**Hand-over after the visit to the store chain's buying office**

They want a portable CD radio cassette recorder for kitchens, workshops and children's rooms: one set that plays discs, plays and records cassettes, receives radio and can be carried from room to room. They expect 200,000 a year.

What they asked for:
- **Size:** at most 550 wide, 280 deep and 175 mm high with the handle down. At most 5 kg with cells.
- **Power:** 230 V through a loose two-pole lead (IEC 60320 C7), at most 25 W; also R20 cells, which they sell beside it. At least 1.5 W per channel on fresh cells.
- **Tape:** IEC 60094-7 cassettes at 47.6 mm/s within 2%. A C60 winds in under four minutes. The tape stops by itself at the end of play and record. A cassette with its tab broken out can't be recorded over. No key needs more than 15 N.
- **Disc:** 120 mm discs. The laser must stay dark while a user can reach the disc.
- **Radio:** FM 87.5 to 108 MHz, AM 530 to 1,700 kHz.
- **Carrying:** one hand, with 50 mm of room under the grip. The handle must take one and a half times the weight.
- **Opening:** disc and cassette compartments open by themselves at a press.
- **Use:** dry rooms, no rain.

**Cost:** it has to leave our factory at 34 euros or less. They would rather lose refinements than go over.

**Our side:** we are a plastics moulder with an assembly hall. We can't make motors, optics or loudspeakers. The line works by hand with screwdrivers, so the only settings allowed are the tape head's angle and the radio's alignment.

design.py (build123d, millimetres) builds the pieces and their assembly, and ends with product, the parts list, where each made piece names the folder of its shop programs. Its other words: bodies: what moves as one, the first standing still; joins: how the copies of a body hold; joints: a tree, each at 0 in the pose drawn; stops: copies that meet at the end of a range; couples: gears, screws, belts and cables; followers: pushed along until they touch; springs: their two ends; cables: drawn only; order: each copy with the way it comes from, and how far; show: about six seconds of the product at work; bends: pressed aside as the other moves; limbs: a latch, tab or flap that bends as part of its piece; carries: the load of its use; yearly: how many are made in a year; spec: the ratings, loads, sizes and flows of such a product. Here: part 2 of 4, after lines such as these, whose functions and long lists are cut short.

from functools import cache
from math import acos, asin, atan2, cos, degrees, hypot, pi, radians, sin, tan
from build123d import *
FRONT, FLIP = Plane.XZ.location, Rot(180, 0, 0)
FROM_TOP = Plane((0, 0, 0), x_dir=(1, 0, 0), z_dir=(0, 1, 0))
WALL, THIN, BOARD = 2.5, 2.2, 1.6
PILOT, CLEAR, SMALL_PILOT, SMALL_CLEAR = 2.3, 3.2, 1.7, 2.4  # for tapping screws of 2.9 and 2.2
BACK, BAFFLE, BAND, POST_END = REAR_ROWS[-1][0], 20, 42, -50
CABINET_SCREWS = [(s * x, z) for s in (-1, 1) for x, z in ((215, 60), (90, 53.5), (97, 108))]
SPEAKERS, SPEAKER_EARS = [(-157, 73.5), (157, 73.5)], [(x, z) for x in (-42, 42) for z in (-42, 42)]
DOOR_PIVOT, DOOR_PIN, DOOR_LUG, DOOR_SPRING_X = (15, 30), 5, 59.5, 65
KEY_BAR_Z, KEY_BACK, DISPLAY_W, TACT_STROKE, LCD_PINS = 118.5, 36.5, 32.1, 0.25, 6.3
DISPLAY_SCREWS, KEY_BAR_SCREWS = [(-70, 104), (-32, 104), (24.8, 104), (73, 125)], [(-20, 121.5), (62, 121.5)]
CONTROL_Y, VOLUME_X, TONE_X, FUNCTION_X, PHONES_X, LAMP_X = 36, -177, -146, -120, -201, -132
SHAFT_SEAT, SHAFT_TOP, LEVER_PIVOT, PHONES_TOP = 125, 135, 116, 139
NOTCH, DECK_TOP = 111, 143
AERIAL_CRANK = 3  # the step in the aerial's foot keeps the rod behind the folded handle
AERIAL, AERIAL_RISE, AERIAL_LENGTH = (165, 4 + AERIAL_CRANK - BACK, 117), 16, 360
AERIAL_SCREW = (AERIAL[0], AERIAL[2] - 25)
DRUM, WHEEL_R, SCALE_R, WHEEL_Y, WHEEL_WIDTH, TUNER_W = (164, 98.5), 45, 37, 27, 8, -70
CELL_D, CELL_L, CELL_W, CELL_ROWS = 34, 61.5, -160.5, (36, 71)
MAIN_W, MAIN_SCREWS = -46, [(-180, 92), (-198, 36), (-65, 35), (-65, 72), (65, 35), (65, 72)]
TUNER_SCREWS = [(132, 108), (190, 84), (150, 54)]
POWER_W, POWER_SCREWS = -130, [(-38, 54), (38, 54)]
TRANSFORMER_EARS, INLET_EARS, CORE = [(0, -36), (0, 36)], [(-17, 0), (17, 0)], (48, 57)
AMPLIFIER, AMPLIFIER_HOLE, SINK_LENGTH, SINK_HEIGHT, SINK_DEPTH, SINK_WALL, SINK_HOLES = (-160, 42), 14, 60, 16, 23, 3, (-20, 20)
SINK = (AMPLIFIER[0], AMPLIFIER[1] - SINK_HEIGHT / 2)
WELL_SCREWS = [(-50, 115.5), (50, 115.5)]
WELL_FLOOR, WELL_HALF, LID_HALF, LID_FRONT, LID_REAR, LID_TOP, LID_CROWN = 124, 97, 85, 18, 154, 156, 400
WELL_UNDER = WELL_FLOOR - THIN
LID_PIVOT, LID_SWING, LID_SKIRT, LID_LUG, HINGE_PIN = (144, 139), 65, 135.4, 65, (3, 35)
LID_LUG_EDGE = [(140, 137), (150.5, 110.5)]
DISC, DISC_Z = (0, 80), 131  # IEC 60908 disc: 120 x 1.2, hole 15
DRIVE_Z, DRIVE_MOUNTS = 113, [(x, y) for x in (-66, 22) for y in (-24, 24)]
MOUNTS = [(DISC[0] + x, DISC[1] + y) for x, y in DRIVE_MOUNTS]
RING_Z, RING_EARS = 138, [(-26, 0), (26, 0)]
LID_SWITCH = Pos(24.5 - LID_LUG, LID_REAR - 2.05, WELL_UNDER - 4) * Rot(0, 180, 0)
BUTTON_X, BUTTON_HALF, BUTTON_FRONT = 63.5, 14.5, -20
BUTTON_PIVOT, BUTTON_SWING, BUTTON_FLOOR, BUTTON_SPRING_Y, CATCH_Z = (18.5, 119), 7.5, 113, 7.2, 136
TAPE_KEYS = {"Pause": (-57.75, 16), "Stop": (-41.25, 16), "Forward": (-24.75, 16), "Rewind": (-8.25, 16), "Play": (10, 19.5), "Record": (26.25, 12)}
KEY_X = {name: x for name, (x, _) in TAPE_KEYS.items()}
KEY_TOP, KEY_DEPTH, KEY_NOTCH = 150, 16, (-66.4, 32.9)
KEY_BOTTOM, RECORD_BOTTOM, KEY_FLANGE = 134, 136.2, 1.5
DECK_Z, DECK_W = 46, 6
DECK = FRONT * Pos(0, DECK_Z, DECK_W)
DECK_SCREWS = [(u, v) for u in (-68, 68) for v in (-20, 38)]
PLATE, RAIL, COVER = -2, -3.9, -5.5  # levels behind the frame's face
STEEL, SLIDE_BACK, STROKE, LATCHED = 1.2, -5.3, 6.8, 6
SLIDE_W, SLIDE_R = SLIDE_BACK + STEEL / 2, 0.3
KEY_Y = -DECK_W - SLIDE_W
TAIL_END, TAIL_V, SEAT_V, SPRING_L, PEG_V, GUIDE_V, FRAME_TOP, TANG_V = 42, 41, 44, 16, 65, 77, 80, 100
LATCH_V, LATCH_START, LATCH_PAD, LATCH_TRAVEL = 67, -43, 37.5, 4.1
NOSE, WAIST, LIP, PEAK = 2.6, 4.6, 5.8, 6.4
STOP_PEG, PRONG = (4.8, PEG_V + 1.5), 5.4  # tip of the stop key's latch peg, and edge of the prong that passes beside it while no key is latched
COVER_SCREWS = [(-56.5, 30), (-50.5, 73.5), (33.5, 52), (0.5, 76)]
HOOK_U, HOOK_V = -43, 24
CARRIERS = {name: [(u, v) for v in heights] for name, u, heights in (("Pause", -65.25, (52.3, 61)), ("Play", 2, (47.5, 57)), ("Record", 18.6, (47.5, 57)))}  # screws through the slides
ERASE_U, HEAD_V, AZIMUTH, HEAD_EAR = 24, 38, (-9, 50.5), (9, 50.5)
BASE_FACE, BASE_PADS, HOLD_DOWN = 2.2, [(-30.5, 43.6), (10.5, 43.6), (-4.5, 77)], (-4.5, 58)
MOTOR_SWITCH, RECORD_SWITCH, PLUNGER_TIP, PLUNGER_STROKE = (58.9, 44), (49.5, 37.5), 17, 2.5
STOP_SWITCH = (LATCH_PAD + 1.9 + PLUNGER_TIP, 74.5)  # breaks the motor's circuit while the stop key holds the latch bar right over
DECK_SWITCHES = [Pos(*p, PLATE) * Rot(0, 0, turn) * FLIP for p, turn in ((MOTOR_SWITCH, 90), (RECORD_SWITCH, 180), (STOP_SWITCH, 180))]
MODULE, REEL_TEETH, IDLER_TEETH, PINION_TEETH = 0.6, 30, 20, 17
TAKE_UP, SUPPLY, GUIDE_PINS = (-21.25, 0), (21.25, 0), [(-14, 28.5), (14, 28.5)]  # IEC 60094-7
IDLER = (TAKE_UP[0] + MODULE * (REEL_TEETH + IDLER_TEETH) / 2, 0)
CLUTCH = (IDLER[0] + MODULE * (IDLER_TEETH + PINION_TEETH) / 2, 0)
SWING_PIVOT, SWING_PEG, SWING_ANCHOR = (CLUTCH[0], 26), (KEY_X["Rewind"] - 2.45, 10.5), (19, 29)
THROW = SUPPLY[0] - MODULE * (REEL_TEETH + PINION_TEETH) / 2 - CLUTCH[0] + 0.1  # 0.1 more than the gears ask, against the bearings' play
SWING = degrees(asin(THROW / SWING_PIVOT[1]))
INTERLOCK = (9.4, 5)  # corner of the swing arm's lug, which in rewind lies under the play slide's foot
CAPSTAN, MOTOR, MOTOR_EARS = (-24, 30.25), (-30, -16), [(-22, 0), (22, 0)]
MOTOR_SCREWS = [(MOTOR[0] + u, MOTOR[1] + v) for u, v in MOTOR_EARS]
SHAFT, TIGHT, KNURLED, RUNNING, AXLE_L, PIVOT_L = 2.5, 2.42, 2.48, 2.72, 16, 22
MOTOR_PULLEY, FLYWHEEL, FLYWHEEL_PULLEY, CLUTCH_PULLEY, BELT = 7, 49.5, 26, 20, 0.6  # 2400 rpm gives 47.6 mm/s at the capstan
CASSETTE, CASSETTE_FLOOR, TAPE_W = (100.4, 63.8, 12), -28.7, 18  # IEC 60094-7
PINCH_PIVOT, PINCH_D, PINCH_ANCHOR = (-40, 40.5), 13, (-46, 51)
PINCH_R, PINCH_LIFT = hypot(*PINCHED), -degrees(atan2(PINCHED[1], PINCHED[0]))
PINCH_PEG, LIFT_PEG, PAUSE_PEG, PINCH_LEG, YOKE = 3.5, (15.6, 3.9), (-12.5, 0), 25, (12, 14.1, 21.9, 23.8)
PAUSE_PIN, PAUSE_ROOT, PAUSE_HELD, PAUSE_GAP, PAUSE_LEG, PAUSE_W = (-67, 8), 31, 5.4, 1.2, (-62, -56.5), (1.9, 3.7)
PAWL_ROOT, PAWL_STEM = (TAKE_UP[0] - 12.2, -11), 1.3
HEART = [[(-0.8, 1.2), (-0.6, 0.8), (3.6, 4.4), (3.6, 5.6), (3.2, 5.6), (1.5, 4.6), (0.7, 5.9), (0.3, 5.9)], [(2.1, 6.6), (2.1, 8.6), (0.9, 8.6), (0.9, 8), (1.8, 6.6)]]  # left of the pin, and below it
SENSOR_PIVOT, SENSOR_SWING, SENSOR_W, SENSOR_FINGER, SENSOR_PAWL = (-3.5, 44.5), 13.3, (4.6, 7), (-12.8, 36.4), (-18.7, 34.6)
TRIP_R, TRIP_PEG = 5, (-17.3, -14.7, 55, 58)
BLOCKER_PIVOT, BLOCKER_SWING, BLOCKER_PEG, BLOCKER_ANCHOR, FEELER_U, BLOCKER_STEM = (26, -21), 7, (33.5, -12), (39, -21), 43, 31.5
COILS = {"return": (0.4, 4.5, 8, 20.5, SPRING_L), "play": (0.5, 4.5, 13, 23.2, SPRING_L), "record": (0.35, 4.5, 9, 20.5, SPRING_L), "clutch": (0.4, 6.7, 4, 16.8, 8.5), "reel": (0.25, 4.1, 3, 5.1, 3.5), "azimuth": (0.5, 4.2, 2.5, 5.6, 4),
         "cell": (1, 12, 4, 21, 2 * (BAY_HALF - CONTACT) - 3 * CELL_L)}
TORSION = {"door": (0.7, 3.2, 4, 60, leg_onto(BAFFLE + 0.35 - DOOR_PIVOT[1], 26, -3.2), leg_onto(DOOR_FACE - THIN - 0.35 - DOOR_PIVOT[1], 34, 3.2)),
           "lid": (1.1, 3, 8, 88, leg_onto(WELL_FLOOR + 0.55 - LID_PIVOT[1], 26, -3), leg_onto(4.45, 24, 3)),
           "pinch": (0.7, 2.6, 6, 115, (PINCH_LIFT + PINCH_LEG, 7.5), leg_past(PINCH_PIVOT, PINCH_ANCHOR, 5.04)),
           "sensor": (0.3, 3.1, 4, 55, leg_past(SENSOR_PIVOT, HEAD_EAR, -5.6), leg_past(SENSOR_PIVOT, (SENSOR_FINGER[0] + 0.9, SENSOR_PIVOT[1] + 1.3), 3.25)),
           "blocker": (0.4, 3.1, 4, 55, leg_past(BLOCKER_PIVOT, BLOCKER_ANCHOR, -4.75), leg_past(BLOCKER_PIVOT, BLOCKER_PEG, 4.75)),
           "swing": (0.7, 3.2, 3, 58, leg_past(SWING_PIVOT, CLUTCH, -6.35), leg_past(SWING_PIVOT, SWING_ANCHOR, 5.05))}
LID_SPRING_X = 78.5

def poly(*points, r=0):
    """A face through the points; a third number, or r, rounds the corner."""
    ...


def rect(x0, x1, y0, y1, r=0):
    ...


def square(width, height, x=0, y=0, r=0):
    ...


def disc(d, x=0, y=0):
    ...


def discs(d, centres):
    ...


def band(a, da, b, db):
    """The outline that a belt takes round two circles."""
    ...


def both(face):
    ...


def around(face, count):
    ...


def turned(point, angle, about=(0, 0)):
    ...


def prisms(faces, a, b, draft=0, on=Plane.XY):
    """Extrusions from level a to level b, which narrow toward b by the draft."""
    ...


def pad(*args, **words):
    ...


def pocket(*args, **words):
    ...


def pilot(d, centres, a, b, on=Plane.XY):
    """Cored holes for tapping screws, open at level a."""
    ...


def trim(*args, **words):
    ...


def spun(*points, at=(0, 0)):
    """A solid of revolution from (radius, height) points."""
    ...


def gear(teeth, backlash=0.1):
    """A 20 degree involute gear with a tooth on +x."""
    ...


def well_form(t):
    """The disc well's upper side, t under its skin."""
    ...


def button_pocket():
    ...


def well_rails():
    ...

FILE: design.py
def switch_ribs(place):
    """Two ribs that hold a switch's body square."""
    return [place * rib for rib in prisms([rect(-3, 6, s * 2.93, s * 4.5) for s in (-1, 1)], -0.5, 2.4)]

def make_disc_well():
    (y0, z0), (y1, z1) = (turned(p, -LID_SWING, LID_PIVOT) for p in LID_LUG_EDGE)
    stop = y0 + (y1 - y0) * (WELL_UNDER - z0) / (z1 - z0)
    nest = (BUTTON_X - HINGE_PIN[1] / 2, BUTTON_X + HINGE_PIN[1] / 2, 4)
    with BuildPart() as well:
        add(well_form(0))
        pad(rect(-NOTCH + 0.4, NOTCH - 0.4, 60, -BACK), WELL_UNDER, WELL_FLOOR)
        add(well_form(THIN), mode=Mode.SUBTRACT)
        pocket(rect(-120, 120, -20, 0.4), 160, 100, 0.6)
        add(well_rails())
        pad(rect(*nest, LID_FRONT - 0.75), DECK_TOP - 0.3, WELL_UNDER - 1, 0.6)
        pad(rect(nest[0] + 0.2, nest[1] - 0.2, nest[2] + 0.2, 31.5), WELL_UNDER + 1, BUTTON_FLOOR - THIN, 0.6)
        add(button_pocket(), mode=Mode.SUBTRACT)
        pad(disc(3.3, BUTTON_X, BUTTON_SPRING_Y), BUTTON_FLOOR, BUTTON_FLOOR + 3)
        pocket(rect(*KEY_NOTCH, -5, KEY_Y + KEY_DEPTH / 2 + 0.6), DECK_TOP - 3, DECK_TOP + 3)
        add([spun((0, WELL_UNDER), (4, WELL_UNDER), (3.9, DRIVE_Z + 4.5), (2.5, DRIVE_Z + 4.5), (2.4, DRIVE_Z - 3.5), (0, DRIVE_Z - 3.5), at=p) for p in MOUNTS])
        pad(both(rect(LID_HALF - 2.4, LID_HALF + 1.6, 32, 34)), WELL_FLOOR - 1, LID_SKIRT - 0.7, 0.6)  # take a hand's push on the lid off the spindle
        add([LID_SWITCH * solid for solid in prisms([disc(5), square(2, 8, 5), *[square(9.4, 1.9, 1.5, s * 3.7) for s in (-1, 1)], square(2, 8)], -4.5, 0, 0.6)] + switch_ribs(LID_SWITCH))
        pad([rect(x - 3, x + 3, -BACK - WALL - 9, -BACK - WALL) for x, _ in WELL_SCREWS], WELL_UNDER, WELL_SCREWS[0][1] - 3, 0.6)
        pocket([rect(DISC[0] - 73, DISC[0] + 16, DISC[1] - 17, DISC[1] + 17, 12), *both(rect(LID_LUG - 2, LID_LUG + 2, stop, LID_REAR + 1))], WELL_UNDER, WELL_FLOOR)
        pilot(SMALL_PILOT, MOUNTS, DRIVE_Z - 3.5, WELL_UNDER)
        pilot(SMALL_PILOT, [(0, 0)], 0, -5.5, Plane(LID_SWITCH))
        pocket(discs(PILOT, WELL_SCREWS), BACK, BACK + 12, on=Plane.XZ)
        pocket(disc(HINGE_PIN[0] - 0.02, *LID_PIVOT), -100, 100, on=Plane.YZ)
        pocket(disc(HINGE_PIN[0] - 0.02, *BUTTON_PIVOT), 40, 90, on=Plane.YZ)
    return well.part


def button_form(t):
    """The lid button's cap, t under its skin."""
    side = poly((-30, 130), (20, 130), (20, 149 - t), (-8 + t * 0.3, 149 - t, 6 - t), (-30, 136 - t * 1.2))
    return prisms(rect(-BUTTON_HALF + t, BUTTON_HALF - t, BUTTON_FRONT + t, 13 - t, 2.5 - t), 134 - t, 152, 1)[0] & prisms(side, -20, 20, on=Plane.YZ)[0]


def make_lid_button():
    (y, z), floor = BUTTON_PIVOT, BUTTON_FLOOR
    toe = turned((6, floor), -BUTTON_SWING, BUTTON_PIVOT)
    cheek = poly((4.6, 134.5), toe, (y, floor + 1.3), (26, floor), (28, floor), (28, z + 1), (13, 134), (11, 134.5))
    hook = poly((12, CATCH_Z + 0.1), (LID_FRONT - 0.4, CATCH_Z + 0.1), (LID_FRONT - 0.4, CATCH_Z + 0.8), (12, CATCH_Z + 9))
    with BuildPart() as button:
        add(button_form(0))
        add(button_form(1.8), mode=Mode.SUBTRACT)
        add([blade & prisms(cheek, -20, 20, on=Plane.YZ)[0] for blade in prisms(both(rect(BUTTON_HALF - 1.8, BUTTON_HALF - 0.1, 4, 29)), 134.5, floor - 1, 0.6)])
        pad(hook, -5, 5, on=Plane.YZ)
        pad(disc(5, 0, BUTTON_SPRING_Y), 148, floor + SPRING_L, 0.6)
        pad(disc(3.3, 0, BUTTON_SPRING_Y), floor + SPRING_L, floor + SPRING_L - 3)
        pocket(disc(HINGE_PIN[0] + 0.25, y, z), -20, 20, on=Plane.YZ)
    return button.part


def make_disc_clamp():
    with BuildPart() as clamp:
        add(spun((8, 0), (14, 0), (14.2, 8.8), (19, 8.8), (19, 10.3), (12.7, 10.3), (12.5, 1.5), (9.4, 1.5), (9.2, 6), (7.6, 6), (7.55, 3), (0, 3), (0, 1.6), (7.8, 1.6)))
    return clamp.part


def make_clamp_ring():
    with BuildPart() as ring:
        pad([disc(42), band(RING_EARS[0], 9, RING_EARS[1], 9)], 0, 1.8)
        pocket([disc(30.6), *discs(SMALL_CLEAR, RING_EARS)], 0, 1.8)
    return ring.part


# Tape deck

def tape_key(width, crown=0, bottom=KEY_BOTTOM):
    tang = DECK_Z + TANG_V
    top = Edge.make_three_point_arc((-width / 2, KEY_TOP - 0.2), (0, KEY_TOP + crown), (width / 2, KEY_TOP - 0.2))
    outline = Face(Wire([top, *Wire.make_polygon([top @ 1, (width / 2, 130), (-width / 2, 130), top @ 0], close=False).edges()]))
    with BuildPart() as key:
        pad(square(width - 0.1, KEY_DEPTH, r=1.5), bottom, KEY_TOP + 2, 1)
        trim(outline, -10, 10, on=Plane.XZ)
        fillet(key.faces().sort_by(Axis.Z)[-1].edges(), 1)
        pad(square(width - 4, 2 * KEY_FLANGE, 0, KEY_DEPTH / 2), bottom, bottom + 1.5)
        pocket([rect(1.5 - width / 2, width / 2 - 1.5, a, b, 0.5) for a, b in ((1.5 - KEY_DEPTH / 2, -1.9), (1.9, KEY_DEPTH / 2 - 1.5))], bottom, KEY_TOP - 1.8, 1)
        pocket(square(8.35, STEEL + 0.35), bottom, tang - 3, 1)
        pocket(square(7.92, STEEL), tang - 3, tang)
    return key.part


def make_tape_key():
    return tape_key(TAPE_KEYS["Stop"][1])


def make_play_key():
    width = TAPE_KEYS["Play"][1]
    with BuildPart() as key:
        add(tape_key(width, 1))
        pad(rect(width / 2 - 1, width / 2 + 2.1, -6, 6), KEY_BOTTOM, RECORD_BOTTOM - 0.2)  # the record key bears on this ledge
    return key.part


def make_record_key():
    return tape_key(TAPE_KEYS["Record"][1], bottom=RECORD_BOTTOM)


def slide_outline(name):
    """Stop has a prong instead. If a key is latched, the prong meets its peg, frees that key and lands on the peg after 3 mm; if not, it passes the peg, and the hook frees the door."""
    shoulder, neck = SEAT_V + SPRING_L, FRAME_TOP + STROKE
    notch, knee, tip, ramp = PEG_V + LATCHED, PEG_V - 0.3, STOP_PEG[1] + 0.3, STOP_PEG[0] - 0.5 + PEAK - NOSE - PRONG
    push = turned(SWING_PEG, SWING, SWING_PIVOT)[0] - SWING_PEG[0]
    foot, sole = INTERLOCK[0] + 0.3 - KEY_X["Play"], INTERLOCK[1] + 4.4
    barbs = {"Pause": [(2.5, GUIDE_V - 3), (WAIST, GUIDE_V - 3), (WAIST, GUIDE_V)],
             "Stop": [(2.5, tip + STROKE), (PRONG, tip + STROKE), (PRONG, tip), (PRONG + ramp, tip + ramp), (PRONG + 4, tip + ramp), (PRONG + 4, GUIDE_V)]}
    barb = barbs.get(name, [(2.5, PEG_V + 0.5), (PEAK, PEG_V + 4.5), (LIP, notch), (WAIST, notch), (WAIST, GUIDE_V)])
    leg = lambda left, *foot: [(-4.5, knee), (-9, knee), (left, shoulder - 1), *foot, (-4, shoulder)]
    legs = {"Pause": [(-4.5, knee), (-11.3, knee), (-11.3, 48.5), (-4, 48.5), (-4, shoulder)], "Stop": leg(-9.5, (-9.5, HOOK_V - 8), (-4, HOOK_V - 8)),
            "Rewind": leg(-11, (-11, 9.5), (-4, 9.5), (-4, 11.3), (push - 4, 14.2), (push - 4, 21), (-4, 23)),
            "Play": leg(-12, (-12, SEAT_V), (-8, 35.8), (foot, 35.8), (foot, sole), (foot + 5, sole), (foot + 5, 35.8), (foot + 2, 40), (-4, 40)),
            "Record": leg(-11.3, (-11.3, SEAT_V), (-4, SEAT_V))}
    return [(-1.5, TAIL_END), (1.5, TAIL_END), (1.5, shoulder), (2.5, shoulder), *barb, (2.5, GUIDE_V), (2.5, neck), (4, neck), (4, TANG_V), (-4, TANG_V), (-4, neck), (-2.5, neck),
            (-2.5, GUIDE_V), (-4.5, GUIDE_V), *legs.get(name, [(-4.5, shoulder)]), (-1.5, shoulder)]


def slide_holes(name):
    return [(u - KEY_X[name], v) for u, v in CARRIERS.get(name, [])]


def key_slide(name):
    with BuildPart() as slide:
        pad(poly(*slide_outline(name), r=SLIDE_R), 0, STEEL)
        if slide_holes(name):
            pocket(discs(SMALL_CLEAR, slide_holes(name)), 0, STEEL)
    return slide.part


def make_pause_slide():
    return key_slide("Pause")


def hook_outline():
    """The door's hook, in v and the height above the stop slide's back."""
    back = 4.8 - SLIDE_BACK
    return [(HOOK_V - 7, 2 * STEEL), (HOOK_V - 7, back + 8), (HOOK_V - 0.3, back + 8), (HOOK_V + 5, back + 0.8), (HOOK_V + 5, back), (HOOK_V - 0.3, back), (HOOK_V - 0.3, 2 * STEEL)]


def make_stop_slide():
    s = HOOK_U - KEY_X["Stop"]
    bend = disc(4 * STEEL, s - STEEL, 2 * STEEL).cut(disc(2 * STEEL, s - STEEL, 2 * STEEL)) & rect(s - STEEL, s + 3, -1, 2 * STEEL)
    with BuildPart() as slide:
        add(key_slide("Stop"))
        pad(rect(-5, s - STEEL, HOOK_V - 7, HOOK_V - 0.3), 0, STEEL)
        pad(bend.face(), 7 - HOOK_V, 0.3 - HOOK_V, on=Plane.XZ)
        pad(poly(*hook_outline()), s, s + STEEL, on=Plane.YZ)
    return slide.part


def make_forward_slide():
    return key_slide("Forward")


def make_rewind_slide():
    return key_slide("Rewind")


def make_play_slide():
    return key_slide("Play")


def make_record_slide():
    return key_slide("Record")

def make_deck_frame():
    slides, seat = list(KEY_X.values()), LATCH_PAD + SPRING_L
    switches, axles = [MOTOR_SWITCH, RECORD_SWITCH, STOP_SWITCH], [TAKE_UP, IDLER, SUPPLY, BLOCKER_PIVOT]
    rewind, play, (u0, u1, v0, v1) = KEY_X["Rewind"] - 11.05, INTERLOCK[0] + 5.45, TRIP_PEG
    rails = [rect(a, b, LATCH_V + v - 0.75, LATCH_V + v + 0.75) for a, b, v in ((-60.5, 33.5, 3.95), (-60.5, u0 - 3.8, -3.95), (u1 + LATCH_TRAVEL + 0.4, 33.5, -3.95))]
    with BuildPart() as frame:
        pad(poly((-72.5, -36), (72.5, -36), (72.5, 50), (62, FRAME_TOP), (-72.5, FRAME_TOP), r=3), 0, PLATE, 1)
        pad([rect(-72, -70.2, -14, 32), rect(70.2, 72, -14, 32), rect(-56, 56, -35.5, -33.7), rect(-64, 34, GUIDE_V, FRAME_TOP)], PLATE, COVER, 0.6)
        pad([rect(rewind - 1.6, rewind, 12, 22), rect(play, play + 1.6, 3, 14)], PLATE, COVER, 0.6)  # back the legs of the rewind and play slides
        pad([rect(u - 3.6, u + 3.6, TAIL_V, SEAT_V) for u in slides] + [rect(seat, seat + 3, LATCH_V - 3.6, LATCH_V + 3.6)], PLATE, COVER, 0.6)
        pad([rect(LATCH_START - 2, LATCH_START, LATCH_V - 4.7, LATCH_V + 4.7), *rails], PLATE, RAIL)
        pad(rect(HOOK_U - 4.5, HOOK_U - 2.7, HOOK_V - 15, TAIL_V + 8), PLATE, RAIL)  # backs the stop slide against a pull on the door
        pad(rect(LATCH_PAD + LATCH_TRAVEL, LATCH_PAD + 6.5, LATCH_V - 7, LATCH_V - 4), PLATE, COVER, 0.6)
        pocket([square(5.4, 5, u, GUIDE_V + 1.5) for u in slides] + [square(3.4, 5, u, TAIL_V + 1.5) for u in slides] + [square(5, 3.2, seat + 1.5, LATCH_V)], RAIL, COVER)
        add([rib for place in DECK_SWITCHES for rib in switch_ribs(place)])
        pad(discs(5.5, axles) + discs(5, COVER_SCREWS), PLATE, COVER, 0.6)
        pad(discs(5.5, MOTOR_SCREWS), PLATE, -15, 0.6)
        pad(disc(3, *SWING_ANCHOR), PLATE, -8, 0.6)
        pad(disc(8.5, *CAPSTAN), PLATE, -8, 0.6)
        pad([disc(8.5, *CAPSTAN), disc(5.5, *SWING_PIVOT), *discs(5, switches)], 0, 4, 0.6)
        pad(disc(3, *BLOCKER_ANCHOR), 0, 10.3, 0.6)
        pad(discs(5.5, [TAKE_UP, SUPPLY]), 0, 0.2)  # the reels rub on these for back tension
        pad(disc(6.4, *PINCH_PIVOT), 0, 8.8, 0.6)
        pad(disc(4.6, *PINCH_ANCHOR), 0, 21.5, 0.6)
        pad(disc(4.9, *HOLD_DOWN), 0, BASE_FACE + 1 + COILS["clutch"][4], 0.6)
        pad(rect(ERASE_U - 1.5, BLOCKER_STEM, 32.5, SEAT_V - STROKE - 0.9), 0, 2.6)  # stops the record blocker, and takes the key's force from it
        pad([poly(*[(PAUSE_PIN[0] - a, PAUSE_PIN[1] - b) for a, b in corners]) for corners in HEART], 0, PAUSE_W[0] - 0.3)
        pad([rect(u + s * 0.1, u + s * 1.7, 34.5, 41) for u, s in zip(PAUSE_LEG, (-1, 1))], 0, PAUSE_W[1], 0.6)
        add([spun((0, 0), (2.5, 0), (2.35, 12), (1.9, 12), (1.1, 15.5), (0, 15.5), at=p) for p in GUIDE_PINS])
        pad(both(square(3, 4.8, DOOR_LUG, DOOR_PIVOT[0] - DECK_Z)), 0, DOOR_PIVOT[1] - DECK_W - DOOR_PIN / 2 - 0.2, 0.6)  # shut the door's bearings
        pocket([*[band((u, low - STROKE - 0.3), 5.2, (u, high + 0.3), 5.2) for (u, low), (_, high) in CARRIERS.values()], rect(HOOK_U - 0.6, HOOK_U + STEEL + 0.6, HOOK_V - 7.8 - STROKE, HOOK_V + 6),
                band((CLUTCH[0] + 0.2, 0), 6, (CLUTCH[0] + THROW, 0), 6), rect(u0 - 0.3, u1 + LATCH_TRAVEL + 0.3, v0 - 0.3, v1 + 0.3), *discs(CLEAR, DECK_SCREWS)], 0, PLATE)
        pocket([disc(4.95, *CAPSTAN), *discs(KNURLED, axles + [SWING_PIVOT, PINCH_PIVOT])], 9, -8)
        pilot(SMALL_PILOT, COVER_SCREWS, COVER, 0)
        pilot(SMALL_PILOT, switches, 4, PLATE)
        pilot(SMALL_PILOT, [HOLD_DOWN], 12, 4.6)
        pocket(disc(5.14, *CAPSTAN), -8, -2.9, 0.6)
        pilot(SMALL_PILOT, MOTOR_SCREWS, -15, -8.7)
        pocket(discs(2.6, MOTOR_SCREWS), 0, -7.2, 1)
        pocket(disc(2.3, *HOLD_DOWN), PLATE, 3.1, 1)
    return frame.part


COVER_NOTCHES = [(CARRIERS[name][0][0] + du, v) for name in ("Play", "Record") for du, v in ((-2.5, TAIL_V - 1), (-2.5, 60), (2.5, 60), (2.5, TAIL_V - 1))]
COVER_TONGUE = [(-62.7, HOOK_V + 2), (-44, HOOK_V + 2), (-44, TAIL_V - 1)]  # backs the stop slide as the door is pushed shut
COVER_OUTLINE = [*COVER_TONGUE, *COVER_NOTCHES, (37.5, TAIL_V - 1), (37.5, 58), (34, 58), (34, FRAME_TOP), (-62.7, FRAME_TOP)]
COVER_WINDOWS = [[(u + du, SEAT_V + SPRING_L / 2 + dv * (SPRING_L / 2 + 0.5)) for du, dv in ((-2.6, -1), (2.6, -1), (2.6, 1), (-2.6, 1))] for u in KEY_X.values()]


def make_slide_cover():
    with BuildPart() as cover:
        pad(poly(*COVER_OUTLINE, r=1), 0, 1)
        pocket([poly(*window, r=0.6) for window in COVER_WINDOWS] + discs(SMALL_CLEAR, COVER_SCREWS), 0, 1)
    return cover.part


def make_latch_bar():
    """The pegs' undersides slope toward their noses, so that the keys' springs help to free them."""
    (u0, u1, v0, v1), (tip, top) = TRIP_PEG, STOP_PEG
    peg = poly((NOSE, PEG_V + 0.35), (NOSE + 0.2, PEG_V + 0.2), (NOSE + LIP - WAIST, PEG_V), (PEAK + 0.9, PEG_V), (PEAK + 0.9, PEG_V + 4.5), (PEAK + 0.1, PEG_V + 4.5), (NOSE, PEG_V + 0.5))
    stop = poly((NOSE + 0.2, LATCH_V - 3), (tip, LATCH_V - 3), (tip, top), (tip - 0.5, top), (NOSE + 0.2, top - 1.5))
    with BuildPart() as bar:
        pad([rect(LATCH_START, LATCH_PAD, LATCH_V - 3, LATCH_V + 3), poly((u0, v0), (u1, v0), (u1, LATCH_V), (u0 - 3.4, LATCH_V), (u0 - 3.4, v1))], PLATE - 0.15, RAIL + 0.05)
        pad([Pos(u, 0) * (stop if name == "Stop" else peg) for name, u in KEY_X.items() if name != "Pause"], RAIL + 0.05, SLIDE_BACK)
        pad(rect(*TRIP_PEG), PLATE - 0.15, SENSOR_W[0] - 0.5, 0.6)  # the tape sensor kicks this peg
        pad(rect(LATCH_PAD - 2.5, LATCH_PAD, LATCH_V - 7, LATCH_V + 9), PLATE - 0.15, -7, 0.6)  # seats the spring, meets the end stop and works the stop switch
        pad(rect(LATCH_PAD - 1, MOTOR_SWITCH[0] - 0.5, LATCH_V - 1.4, LATCH_V + 1.4), RAIL - 0.1, COVER)  # guides the spring and closes the motor switch
    return bar.part


def on_pinch_arm(point, angle=PINCH_LIFT):
    return turned((PINCH_PIVOT[0] + point[0], PINCH_PIVOT[1] + point[1]), angle, PINCH_PIVOT)


def make_head_base():
    """It slides on three pads, which a spring holds down on the frame. The head's left ear rests on a spring, and its screw sets the azimuth."""
    (u0, u1, v0, v1), (u, v), lift = TRIP_PEG, HOLD_DOWN, on_pinch_arm(LIFT_PEG)
    with BuildPart() as base:
        pad(poly((-33, 41.6), (12.5, 41.6), (12.5, 62), (0, 79), (-9, 79), (-33, 62), r=2), 0.2, BASE_FACE, 1)
        pad(discs(3, BASE_PADS), 0.2, 0)
        pad(discs(4.8, CARRIERS["Play"]), 0.2, SLIDE_BACK + STEEL, 0.6)
        pad(disc(4.8, *HEAD_EAR), BASE_FACE, 13, 0.6)
        pad(disc(4.8, *AZIMUTH), BASE_FACE, 13 - COILS["azimuth"][4], 0.6)
        pad(disc(3, *SENSOR_PIVOT), BASE_FACE, 12.8, 0.5)
        pad(disc(3, u0 - 4.2, 62), BASE_FACE, 5.2)  # the sensor rests on this peg
        pocket([rect(lift[0] - 2.6, lift[0] + 3.8, lift[1] - PINCH_PEG / 2 + 0.11, 56, 0.5), rect(u0 - 0.3, u1 + LATCH_TRAVEL + 0.3, v0 - 0.4, v1 + STROKE + 0.4, 0.5),
                band((u, v - 0.3), 5.1, (u, v + STROKE + 0.3), 5.1)], 0.2, BASE_FACE)
        pocket(discs(SMALL_PILOT, [*CARRIERS["Play"], AZIMUTH]), -6, 13)
        pocket(disc(SMALL_PILOT, *HEAD_EAR), 13, 6.7)
        pocket(disc(2.2, *HEAD_EAR), 0.2, 5.2, 1)
    return base.part


def under_finger():
    """The room between the sensor's plane and its finger, in v and w."""
    v = SENSOR_PIVOT[1] - 2.3
    return poly((SENSOR_FINGER[1] - 1, SENSOR_W[0]), (v, SENSOR_W[0]), (v, SENSOR_W[1]), (v - 0.1, TAPE_W - 2), (SENSOR_FINGER[1] - 1, TAPE_W - 2))


def make_tape_sensor():
    """A web, which passes in front of the latch bar's peg, stiffens the arm that kicks it."""
    (u, v), (back, face), (finger, tip), (pawl, point), side = SENSOR_PIVOT, SENSOR_W, SENSOR_FINGER, SENSOR_PAWL, TRIP_PEG[0] - 0.2
    top = TRIP_PEG[3] + STROKE
    blade = prisms(rect(finger - 0.9, finger + 0.9, tip, v + 1.3), face, TAPE_W + 2, 0.6)[0].cut(*prisms(under_finger(), -20, 0, on=Plane.YZ))
    with BuildPart() as sensor:
        pad(poly((u, v - 2.3), (u, v + 2.2), (side + 4.5, v + 2.2), (side + 4.5, v + 10), (side, top), (side - 2.5, top), (side - 2.5, v - 1), (pawl, v - 3), (pawl, point), (pawl + 1.8, point), (pawl + 1.8, v - 2.3)), back, face)
        pad([rect(side - 2.5, side, TRIP_PEG[2] - 2, top), disc(5.6, u, v)], back, BASE_FACE + 0.2)
        pad(disc(5, u, v), back, 12.8, 0.6)
        add(blade)
        pocket(disc(3.2, u, v), 0, 13)
    return sensor.part


def make_trip_cam():
    with BuildPart() as cam:
        pad([disc(6), poly((-1.6, 2.4), (-TRIP_R, 0.4), (-TRIP_R, -0.4), (-2, -0.4))], 0, 3.4, 0.5)
        pocket(disc(TIGHT), 0, 4)
    return cam.part


def yoke_room():
    """The gap between the pinch arm's cheeks, less the bridge on which the spring's leg bears."""
    _, back, front, _ = YOKE
    wire, r = TORSION["pinch"][:2]
    under = lambda x: (x, x * tan(radians(PINCH_LEG)) - (r + wire / 2) / cos(radians(PINCH_LEG)))
    gap = prisms(poly((-3.3, back), (9, back - 0.12), (9, front + 0.12), (-3.3, front)), -17, 21, on=Plane.YZ)[0]
    return gap.cut(*prisms(poly((5.4, -4), (8.9, -4), under(8.8), under(5.5)), 0, 30))


def make_pinch_arm():
    """A yoke, so that spring and capstan load it in the plane of the roller."""
    back, cheek, _, face = YOKE
    with BuildPart() as arm:
        pad(band((0, 0), 6, (PINCH_R, 0), 5), back, face, 0.6)
        pad([band(PAUSE_PEG, 4, (0, 0), 5), band((PINCH_R - 2, 0), 4, LIFT_PEG, 4)], back, cheek + 0.2)
        add(yoke_room(), mode=Mode.SUBTRACT)
        pad(disc(5.8), back, 9)
        pad(disc(4.9, PINCH_R), back, face - AXLE_L, 0.6)
        pad(disc(PINCH_PEG, *LIFT_PEG), back, 0.5, 0.6)
        pad(disc(PINCH_PEG, *PAUSE_PEG), back, PAUSE_W[0], 0.6)
        pocket([disc(RUNNING), disc(TIGHT, PINCH_R)], 6, 25)
    return arm.part


def make_pause_arm():
    """Its finger lifts the roller off the capstan, and its springy pawl holds the take-up reel, so that the flywheel keeps its speed."""
    (left, right), (back, face), (u, v) = PAUSE_LEG, PAUSE_W, PAUSE_PIN
    finger = on_pinch_arm(PAUSE_PEG, degrees(PAUSE_GAP / PINCH_R) - PINCH_LIFT)[1] + PINCH_PEG / 2 + PAUSE_HELD
    tip, level, (stem, root) = TAKE_UP[0] - MODULE * (REEL_TEETH / 2 - 0.7), PAUSE_HELD + 0.9, PAWL_ROOT
    pawl = [(stem + PAWL_STEM, level - 1.2), (tip, level - 0.2), (tip, level + 0.2), (stem + PAWL_STEM, level + 0.6)]
    with BuildPart() as arm:
        pad(poly((left, -2), (stem, root - 4), (stem + PAWL_STEM, root - 4), *pawl, (stem, level + 0.6), (stem, root), (right, 0.5), (right, finger), (right + 7, finger), (right + 7, finger + 3), (right, finger + 6),
                 (right, 64), (left - 6, 64), (left - 6, 49.5), (left, 49.5), (left, PAUSE_ROOT + 2.5), (u - 0.5, PAUSE_ROOT + 2.5), (u - 0.5, v), (u + 0.5, v), (u + 0.5, PAUSE_ROOT), (left, PAUSE_ROOT)), back, face)
        pad(disc(1.8, u, v), back, face)
        pad([disc(1.2, u, v), poly(*pawl)], back, 0.3)
        pad(discs(4.8, CARRIERS["Pause"]), back, SLIDE_BACK + STEEL, 0.6)
        pocket(discs(SMALL_PILOT, CARRIERS["Pause"]), -6, face)
    return arm.part


def under_feeler():
    """The room between the record blocker's plane and its feeler, in v and w."""
    v = CASSETTE_FLOOR - 2.7
    return poly((v, 0.2), (CASSETTE_FLOOR + 1, 0.2), (CASSETTE_FLOOR + 1, TAPE_W - 2), (v + 0.15, TAPE_W - 2), (v, 2.4))


def make_record_blocker():
    v, stem, low = CASSETTE_FLOOR - 4, BLOCKER_STEM, SEAT_V - STROKE - 0.5
    head = [(stem, -12), (stem + 4.5, -14), (stem + 4, SEAT_V - 0.3), (ERASE_U - 1.5, SEAT_V - 0.3), (ERASE_U - 1.5, low), (stem, low)]
    feeler = prisms(rect(FEELER_U - 1.5, FEELER_U + 1.5, v - 1.3, CASSETTE_FLOOR + 0.14), 2.4, TAPE_W + 2, 0.6)[0].cut(*prisms(under_feeler(), 30, 50, on=Plane.YZ))
    with BuildPart() as blocker:
        pad([poly(*[turned(p, -BLOCKER_SWING, BLOCKER_PIVOT) for p in head]), band(BLOCKER_PIVOT, 7, BLOCKER_PEG, 6), band(BLOCKER_PIVOT, 7, (FEELER_U - 6, v + 0.7), 4),
             rect(FEELER_U - 6, FEELER_U + 1.5, v - 1.3, v + 1.3)], 0.2, 2.4)
        pad([disc(5.4, *BLOCKER_PIVOT), disc(3, *BLOCKER_PEG)], 2.4, 9.8, 0.6)
        add(feeler)
        pocket(disc(RUNNING, *BLOCKER_PIVOT), 0, 11)
    return blocker.part


def make_swing_arm():
    with BuildPart() as arm:
        pad([band(SWING_PIVOT, 7, CLUTCH, 7), band(SWING_PEG, 4, (CLUTCH[0], 13), 5)], PLATE - 0.2, RAIL + 0.1, 1)
        pad(disc(5.3, *SWING_PIVOT), RAIL + 0.1, -12.2, 0.6)
        pad(disc(5.6, *CLUTCH), RAIL + 0.1, -9, 0.6)
        pad(disc(5.6, *CLUTCH), PLATE - 0.2, 0.2)
        pad(disc(3, *SWING_PEG), RAIL + 0.1, -6.5)
        pad(rect(INTERLOCK[0] - 3, INTERLOCK[0], 1.6, INTERLOCK[1]), PLATE - 0.2, -5.8, 0.6)
        pocket(discs(RUNNING, [SWING_PIVOT, CLUTCH]), 1, -13)
    return arm.part


def make_reel():
    with BuildPart() as reel:
        pad(gear(REEL_TEETH), 0.2, 3.2)
        add(spun((0, 3.2), (3.7, 3.2), (3.5, 20), (3.2, 22), (2.4, 22), (2.25, 7), (0, 7)))
        add([blade & spun((0, 0), (5, 0), (5, 19), (3.2, 21.8), (0, 21.8)) for blade in prisms(around(rect(3, 4.9, -0.75, 0.75), 3), 3.2, 22, 0.6)])  # drive the cassette's hub
        pocket(disc(RUNNING), 0, 11)
    return reel.part


def make_idler():
    with BuildPart() as idler:
        pad(gear(IDLER_TEETH), 0.2, 3.2)
        pad(disc(5.3), 3.2, 10.3, 0.6)
        pocket(disc(RUNNING), 0, 11)
    return idler.part


def make_pinion():
    with BuildPart() as pinion:
        pad(gear(PINION_TEETH), 0.4, 3.4)
        pad(disc(5.5), 3.4, 7, 0.6)
        pocket(disc(TIGHT), 0, 7)
    return pinion.part


def make_clutch_plate():
    with BuildPart() as plate:
        add(spun((TIGHT / 2, -9.2), (2.7, -9.2), (2.8, -13.3), (12, -13.3), (12, -14.7), (TIGHT / 2, -14.7)))
    return plate.part


FELT = (17, 6, 1)  # outside, bore, thickness


def make_clutch_felt():
    with BuildPart() as felt:
        pad(disc(FELT[0]), 0, FELT[2])
        pocket(disc(FELT[1]), 0, FELT[2])
    return felt.part


def make_clutch_pulley():
    r = CLUTCH_PULLEY / 2
    with BuildPart() as pulley:
        add(spun((RUNNING / 2, -15.7), (8.7, -15.7), (8.7, -14.9), (r - 0.04, -14.9), (r + 0.04, -18.6), (12, -18.6), (12, -19.6), (8.8, -19.6), (8.7, -17), (2.7, -17), (2.6, -22.4), (RUNNING / 2, -22.4)))
    return pulley.part


def make_shaft_collar():
    with BuildPart() as collar:
        add(spun((TIGHT / 2, 0), (4.3, 0), (4.3, 1.2), (2.6, 1.2), (2.5, 4), (TIGHT / 2, 4)))
    return collar.part


FLYWHEEL_BORE, FLYWHEEL_STOCK = SHAFT - 0.02, 0.4


def flywheel_casting():
    big, small = FLYWHEEL / 2 + FLYWHEEL_STOCK, FLYWHEEL_PULLEY / 2
    return spun((0, -8.2), (3, -8.2), (3.2, -12, 0.5), (big - 6, -12, 0.5), (big - 5.8, -9), (big - 0.05, -9), (big + 0.05, -14), (small + 0.05, -14, 0.4), (small - 0.05, -19),
                (small - 2, -19), (small - 2.2, -14, 0.5), (3.2, -14, 0.5), (3, -18), (0, -18))


def make_flywheel():
    with BuildPart() as wheel:
        add(flywheel_casting())
        trim(disc(FLYWHEEL), -8, -20)  # the belt's track is turned true to the bore
        pocket(disc(FLYWHEEL_BORE), -8, -19)
    return wheel.part


def pin_profile(length):
    return [(0, -length), (SHAFT / 2 - 0.25, -length), (SHAFT / 2, 0.6 - length), (SHAFT / 2, 0), (2.1, 0), (2.1, 0.7), (1.8, 1), (0, 1)]


CLUTCH_SHAFT = [(0, -28), (SHAFT / 2 - 0.2, -28), (SHAFT / 2, -27.5), (SHAFT / 2, 6.5), (SHAFT / 2 - 0.2, 7), (0, 7)]


def make_clutch_shaft():
    with BuildPart() as shaft:
        add(spun(*CLUTCH_SHAFT))
    return shaft.part


def make_axle_pin():
    with BuildPart() as pin:
        add(spun(*pin_profile(AXLE_L)))
    return pin.part


def make_pivot_pin():
    with BuildPart() as pin:
        add(spun(*pin_profile(PIVOT_L)))
    return pin.part


# Springs

def coil_spring(name):
    wire, outer, _, _, fitted = COILS[name]
    with BuildPart() as spring:
        pad(disc(outer), 0, fitted)
        pocket(disc(outer - 2 * wire), 0, fitted)
    return spring.part


def make_return_spring():
    return coil_spring("return")


def make_play_spring():
    return coil_spring("play")

def make_record_spring():
    return coil_spring("record")


def make_reel_spring():
    return coil_spring("reel")

def make_azimuth_spring():
    return coil_spring("azimuth")


def make_clutch_spring():
    return coil_spring("clutch")


def make_cell_spring():
    return coil_spring("cell")


def torsion_path(name):
    """The angle wound, the pitch, and the ends of both legs: tip, coil, coil, tip."""
    wire, r, turns, _, (a, first), (b, second) = TORSION[name]
    wound, pitch = 360 * turns + 180 - (b - a), wire + 0.1
    rise = pitch * wound / 360
    return wound, pitch, [(*turned((first, -r), a), 0), (*turned((0, -r), a), 0), (*turned((0, r), b), rise), (*turned((second, r), b), rise)]


def torsion_spring(name):
    wire, r = TORSION[name][:2]
    _, _, (tip, start, end, other) = torsion_path(name)
    with BuildPart() as spring:
        add(spun(*[(r + a * (wire / 2 + 0.02), z + b * (wire / 2 + 0.02)) for a, z, b in ((-1, 0, -1), (1, 0, -1), (1, end[2], 1), (-1, end[2], 1))]))
        for a, b in ((start, tip), (end, other)):
            add(Solid.make_cylinder(wire / 2, (Vector(b) - Vector(a)).length, Plane(a, z_dir=Vector(b) - Vector(a))))
    return spring.part


def make_door_spring():
    return torsion_spring("door")


def make_lid_spring():
    return torsion_spring("lid")


def make_pinch_spring():
    return torsion_spring("pinch")


def make_sensor_spring():
    return torsion_spring("sensor")


def make_blocker_spring():
    return torsion_spring("blocker")


def make_swing_spring():
    return torsion_spring("swing")


# Boards, in x and z, with their backs at 0. Outline, holes by diameter, and the places of the plugs
BOARDS = {"main": ([(-208, 22), (80, 22), (80, 101), (-115.5, 101), (-115.5, 127), (-208, 127)],
                   {CLEAR: MAIN_SCREWS + [(SINK[0] + x, SINK[1]) for x in SINK_HOLES], 10: [CABINET_SCREWS[1]]}),
          "tuner": ([(120, 36), (204, 36), (204, 118), (120, 118)], {CLEAR: TUNER_SCREWS}),
          "display": ([(-76, 96), (78, 96), (78, 129), (-76, 129)], {SMALL_CLEAR: DISPLAY_SCREWS + KEY_BAR_SCREWS}),
          "power": ([(-45, 32), (45, 32), (45, 76), (-45, 76)], {CLEAR: POWER_SCREWS})}
PLUGS = {"main": {"supply": (-78, 27), "left speaker": (-196, 92), "right speaker": (72, 27), "tuner": (75, 88), "display": (-92, 96), "pick-up": (-30, 94), "drive": (4, 96),
                  "lid": (30, 96), "motor": (28, 27), "motor switch": (56, 96), "record switch": (43, 96), "head": (60, 84)},
         "tuner": {"main": (125, 62), "aerial": (198, 70)}, "display": {"main": (-52, 122)},
         "power": {"transformer": (-37, 68), "battery": (-37, 40), "changeover": (5, 38), "main": (37, 40)}}


def bare_board(name):
    outline, holes = BOARDS[name]
    with BuildPart() as board:
        pad(poly(*outline, r=1), 0, BOARD)
        pocket([hole for d, centres in holes.items() for hole in discs(d, centres)], 0, BOARD)
    return board.part


def make_main_board():
    return bare_board("main")


def make_tuner_board():
    return bare_board("tuner")


def make_display_board():
    return bare_board("display")


def make_power_board():
    return bare_board("power")


def make_heat_sink():
    with BuildPart() as sink:
        pad(square(SINK_LENGTH, SINK_HEIGHT), 0, SINK_DEPTH)
        pocket(square(SINK_LENGTH, SINK_HEIGHT - 2 * SINK_WALL), SINK_WALL, SINK_DEPTH)
        pocket([disc(3, x) for x in SINK_HOLES], 0, SINK_WALL)
        pocket(disc(3, 0, -AMPLIFIER_HOLE), 0, SINK_HEIGHT, on=FROM_TOP)
    return sink.part


# Bought parts, drawn to their outside sizes

def bought(solids, holes=()):
    with BuildPart() as part:
        add(solids)
        if holes:
            add(holes, mode=Mode.SUBTRACT)
    return part.part


def tube(outer, bore, a, b):
    return spun((bore / 2, a), (outer / 2, a), (outer / 2, b), (bore / 2, b))


def tapping_screw(d, length):
    head, high = 0.95 * d, 0.83 * d
    return spun((0, -length), (0.1 * d, -length), (d / 2, 0.8 * d - length), (d / 2, 0), (head, 0), (head, 0.55 * high), (0.62 * d, high), (0, high))


def machine_screw(d, length):
    return spun((0, -length), (0.38 * d, -length), (d / 2, 0.12 * d - length), (d / 2, 0), (0.93 * d, 0), (0.93 * d, 0.36 * d), (0.53 * d, 0.8 * d), (0, 0.8 * d))


def make_speaker():
    basket = spun((0, -12), (10, -14), (13, -19), (42, -3), (46, -1), (46, 0), (51, 0), (51, -2), (46, -4), (22, -24), (22, -27), (27, -27), (27, -37), (22, -37), (22, -40), (0, -40))
    ears = [band((0.75 * x, 0.75 * z), 22, (x, z), 11) for x, z in SPEAKER_EARS]
    return bought([basket, *prisms([e.cut(disc(96)).face() for e in ears], 0, -1), *prisms(square(18, 5, 0, -36), -12, -17)], prisms(discs(CLEAR, SPEAKER_EARS), 0, -1))


def make_transformer():
    """EI 57 core in a strap."""
    return bought([*prisms(square(14, 82, r=3), 0, 1), *prisms(square(*CORE), 0, 30), *prisms(square(28, 37, r=3), 30, 40)], prisms(discs(CLEAR, TRANSFORMER_EARS), 0, 1))


def make_inlet():
    """IEC 60320 C8."""
    pins = [(-4.3, 0), (4.3, 0)]
    body = bought([*prisms(square(21.4, 13.4, r=3.8), -12, 9), *prisms(square(42, 9, r=3), 0, 1.5)], [*prisms(discs(8.8, pins), -12, 4), *prisms(discs(CLEAR, INLET_EARS), 0, 2)])
    return bought([body, *prisms(discs(2.36, pins), -10, 12)])


def make_inlet_boot():
    return bought(prisms(square(23.6, 15.6, r=4.9), 1.5, 17), [*prisms(square(21.3, 13.3, r=3.75), 1.5, 16), *prisms(discs(2, [(-4.3, 0), (4.3, 0)]) + [disc(3.2, 8.5)], 16, 17)])


def make_cassette():
    """IEC 60094-7, tape edge up, with its record tab whole."""
    (width, height, thick), floor = CASSETTE, CASSETTE_FLOOR
    edge = floor + height
    shell = prisms(rect(-width / 2, width / 2, floor, edge, 2), TAPE_W - 4.35, TAPE_W + 4.35) + prisms(poly((-30.5, 20), (30.5, 20), (35, edge), (-35, edge)), TAPE_W - thick / 2, TAPE_W + thick / 2)
    windows = [rect(-7.5, 7.5, 27, edge), *both(rect(10.3, 16, 27, edge)), *both(rect(17.8, 30.2, 27, edge))]
    holes = [*discs(13, [TAKE_UP, SUPPLY]), *discs(4.1, GUIDE_PINS), *both(disc(5, *CAPSTAN))]
    return bought(shell, prisms(windows, TAPE_W - 4.3, TAPE_W + 4.3) + prisms(holes, 0, 30))


def make_cell():
    return spun((0, 0), (CELL_D / 2, 0), (CELL_D / 2, CELL_L - 1.5, 1), (4.5, CELL_L - 1.5), (4.5, CELL_L), (0, CELL_L))


def make_aerial_base():
    wall = -4 - AERIAL_CRANK
    post = bought([spun((0, -14), (4, -14), (4, 4, 1.5), (0, 4)), *prisms(rect(-3.5, 3.5, wall, -1.5), -19, -12), *prisms(rect(-3.5, 3.5, wall - 1, wall + 2.5), -32, -18)],
                  prisms(square(10, 3.05), -4, 5) + prisms(disc(CLEAR, 0, AERIAL_SCREW[1] - AERIAL[2]), 0, 2 - wall, on=Plane.XZ))
    return bought([post, *prisms(disc(2.5), -3, 3, on=Plane.XZ)])


def make_aerial_rod():
    tubes = spun((0, 6), (3, 6), (3, 175), (2.5, 175), (2.5, 325), (2, 325), (2, AERIAL_LENGTH - 10), (2.8, AERIAL_LENGTH - 10), (2.8, AERIAL_LENGTH, 1.5), (0, AERIAL_LENGTH))
    return bought([Rot(0, -90, 0) * tubes, *prisms(band((0, 0), 6, (-6, 0), 4.5), -1.5, 1.5, on=Plane.XZ)], prisms(disc(2.55), -2, 2, on=Plane.XZ))


TO_BOARD = -MAIN_W - CONTROL_Y


def make_pot_body():
    return bought([*prisms(disc(16), 106, 119), *prisms(rect(-7, 7, 0, TO_BOARD), 108, 117), *prisms(disc(8), 119, SHAFT_SEAT - 0.5)], prisms(disc(6.05), 114, SHAFT_SEAT))


def make_pot_shaft():
    return bought(prisms(disc(6), 114.05, SHAFT_TOP), prisms(square(7, 1), SHAFT_TOP - 8, SHAFT_TOP))


def make_function_switch():
    body = bought(prisms(rect(-4.5, 4.5, -6, TO_BOARD), 92, LEVER_PIVOT + 4), prisms(square(4.1, 8), LEVER_PIVOT - 4, LEVER_PIVOT + 5))
    return bought([body, *prisms(disc(2, 0, LEVER_PIVOT), -4, 4, on=Plane.YZ)])


def make_function_lever():
    return bought(prisms(disc(5, 0, LEVER_PIVOT), -2, 2, on=Plane.YZ) + prisms(square(4, 2), LEVER_PIVOT, SHAFT_TOP), prisms(disc(2.05, 0, LEVER_PIVOT), -2, 2, on=Plane.YZ))


def make_phone_socket():
    return bought(prisms(rect(-5.5, 5.5, -4, TO_BOARD), 113, 131) + prisms(disc(6), 131, PHONES_TOP), prisms(disc(3.6), PHONES_TOP - 16, PHONES_TOP))


def make_lamp():
    return bought([spun((0, 0), (1.9, 0), (1.9, 1), (1.5, 1), (1.5, 5.1, 1.4), (0, 5.1)), *prisms(rect(-2.3, 2.3, -2.3, TO_BOARD - 6), -12.5, 0)])


def make_amplifier():
    """SIP 13 with a tab, leads at 2 mm."""
    return bought(prisms(rect(-12.8, 12.8, 0, 1.2), 3, 18) + prisms(rect(-12.8, 12.8, 1.2, 4), 3, 10) + prisms(rect(-12.3, 12.3, 2.3, 2.8), 0, 3), prisms(disc(3.4, 0, -AMPLIFIER_HOLE), 0, 2, on=FROM_TOP))


def make_tuning_capacitor():
    return bought(prisms(square(20, 20, r=1), 0, 11), prisms(disc(6.05), 3, 11))


def make_tuning_shaft():
    return bought(prisms(disc(6), 3.05, 13) + prisms((disc(6) & square(4, 7)).face(), 13, 17), prisms(disc(2.5), 11, 17))


def make_ferrite_aerial():
    return bought(prisms(disc(8, 0, 7), -30, 30, on=Plane.YZ) + prisms(disc(10, 0, 7), -5, 20, on=Plane.YZ) + prisms(both(square(4, 9, 25)), 0, 7))


def make_display():
    return bought(prisms(square(18, 15), 4.5, 7.1) + prisms([square(16, 0.6, 0, z) for z in (-LCD_PINS, LCD_PINS)], 0, 4.5))


def make_key_switch():
    return bought(prisms(square(6, 6), 0, 3.4), prisms(disc(3.55), 1.5 - TACT_STROKE, 4))


def make_cd_drive():
    plate = prisms(rect(-72, 28, -30, 30, 3), 0, 1) + prisms([disc(24.4), disc(24.4, -44, 12)], -13, 0) + prisms(disc(7), 1, 8)
    rail = prisms([square(2, 8, x, 8) for x in (-70, -13)], 1, 8) + prisms(disc(3, 8, 5), -70, -13, on=Plane.YZ)
    slots = [band((x, y), 7.6, (x, 1.5 * y), 7.6) for x, y in DRIVE_MOUNTS]
    return bought(plate + rail, prisms(slots, 0, 1) + prisms(disc(2.05), -5, 8))


def make_pick_up():
    return bought(prisms(rect(-34, -14, -13, 13, 1), 1.05, 8.5) + prisms(rect(-33, -15.5, -9, 9, 2), 8.5, 14.5) + prisms(disc(5, -23.5), 14.5, 16.2), prisms(disc(3.05, 8, 5), -40, 0, on=Plane.YZ))


def make_turntable():
    top = DISC_Z - DRIVE_Z
    return spun((0, -4.95), (1, -4.95), (1, 8.1), (3.5, 8.1), (3.5, top - 2), (14, top - 2), (14, top), (7.48, top), (7.48, top + 1.2), (6, top + 2.6), (0, top + 2.6))


def make_drive_mount():
    return spun((2.5, -3.5), (5.5, -3.5), (5.5, 0), (3.75, 0), (3.75, 1), (5.5, 1), (5.5, 4.5), (2.5, 4.5))


def make_tape_motor():
    flange = [band(ear, 8, (0, 0), 24) for ear in MOTOR_EARS]
    return bought(prisms(disc(32), -16, -41) + prisms(flange, -15, -16), prisms(discs(SMALL_CLEAR, MOTOR_EARS), -15, -16) + prisms(disc(2.05), -15, -25))


def make_motor_pulley():
    r = MOTOR_PULLEY / 2
    return spun((0, -8.8), (4.5, -8.8), (4.5, -9.6), (r, -9.6), (r, -13.4), (4.5, -13.4), (4.5, -14.2), (1, -14.2), (1, -24.95), (0, -24.95))


def belt(a, da, b, db, w):
    return bought(prisms(band(a, da + 2 * BELT, b, db + 2 * BELT), w - 1.5, w + 1.5), prisms(band(a, da, b, db), w - 2, w + 2))


def make_pinch_roller():
    return tube(PINCH_D, SHAFT + 0.08, TAPE_W - 3.75, TAPE_W + 3.75)


def make_tape_head():
    body = prisms(poly((-5.5, HEAD_V, 4.5), (5.5, HEAD_V, 4.5), (5.5, 52), (-5.5, 52)), 14, 22)
    return bought(body + prisms([square(24, 5, 0, HEAD_EAR[1], 1), rect(-5.5, 5.5, 42.5, 50)], 13, 14), prisms(discs(SMALL_CLEAR, [AZIMUTH, HEAD_EAR]), 13, 14))


def make_erase_head():
    bosses, u = CARRIERS["Record"], ERASE_U
    body = prisms(discs(4.8, bosses), SLIDE_BACK + STEEL, 0.2) + prisms(rect(bosses[0][0] - 4, u + 3.5, SEAT_V, 60.5), 0.2, 2.6) + prisms(rect(u - 3, u + 3, SEAT_V, 50), 2.6, 14)
    return bought(body + prisms(poly((u - 3, HEAD_V, 2.5), (u + 3, HEAD_V, 2.5), (u + 3, 50), (u - 3, 50)), 14, 22), prisms(discs(SMALL_PILOT, bosses), -5, 2))


def switch_body(length, holes=()):
    return bought(prisms(rect(-3, 3, -2.9, 2.9), 0, BOARD) + prisms(rect(3, length, -2.9, 2.9), 0, 5.8), [*prisms(disc(SMALL_CLEAR), 0, 2), *holes])


def make_push_switch():
    return switch_body(13, prisms(square(2.55, 2.05, 0, 2.4), 10 - PLUNGER_STROKE, 13, on=Plane.YZ))


def make_switch_plunger():
    return bought(prisms(square(2.5, 2, 0, 2.4), 10, PLUNGER_TIP, on=Plane.YZ))


def make_switch_leaves(pressed=0):
    """Three leaves; the tip of the long one is pressed aside by so much."""
    leaf = lambda y, tip, bent: poly((6, y - 0.08), (tip, y - 0.08 + bent), (tip, y + 0.08 + bent), (6, y + 0.08))
    return bought(prisms([rect(6, 6.4, -0.9, 0.9), leaf(0, 25, pressed), leaf(0.7, 20.5, max(pressed - 0.8, 0)), leaf(-0.7, 20.5, 0)], 2, 5))


# Assembly

def front(x, z, w):
    return FRONT * Pos(x, z, w)


def deck(u, v, w):
    return DECK * Pos(u, v, w)


def spot(place, *point):
    return list((place * Pos(*point)).position) if point else list(place.position)


UPRIGHT, ALONG_X = Rot(-90, 0, 0), Rot(0, 90, 0)
SIDEWAYS = Plane.YZ.location
BOARD_W = {"main": MAIN_W, "tuner": TUNER_W, "display": DISPLAY_W, "power": POWER_W}
DRIVE = Pos(*DISC, DRIVE_Z)
SPRING_PLACES = {"door": FRONT * SIDEWAYS * Pos(*DOOR_PIVOT, DOOR_SPRING_X), "lid": Pos(LID_SPRING_X, *LID_PIVOT) * Plane((0, 0, 0), x_dir=(0, -1, 0), z_dir=(-1, 0, 0)).location,
                 "pinch": deck(*PINCH_PIVOT, TAPE_W - 2.55), "swing": deck(*SWING_PIVOT, -8.55), "sensor": deck(*SENSOR_PIVOT, 7.5), "blocker": deck(*BLOCKER_PIVOT, 3)}
SWITCHES = [DECK * DECK_SWITCHES[0], DECK * DECK_SWITCHES[1], LID_SWITCH, DECK * DECK_SWITCHES[2]]
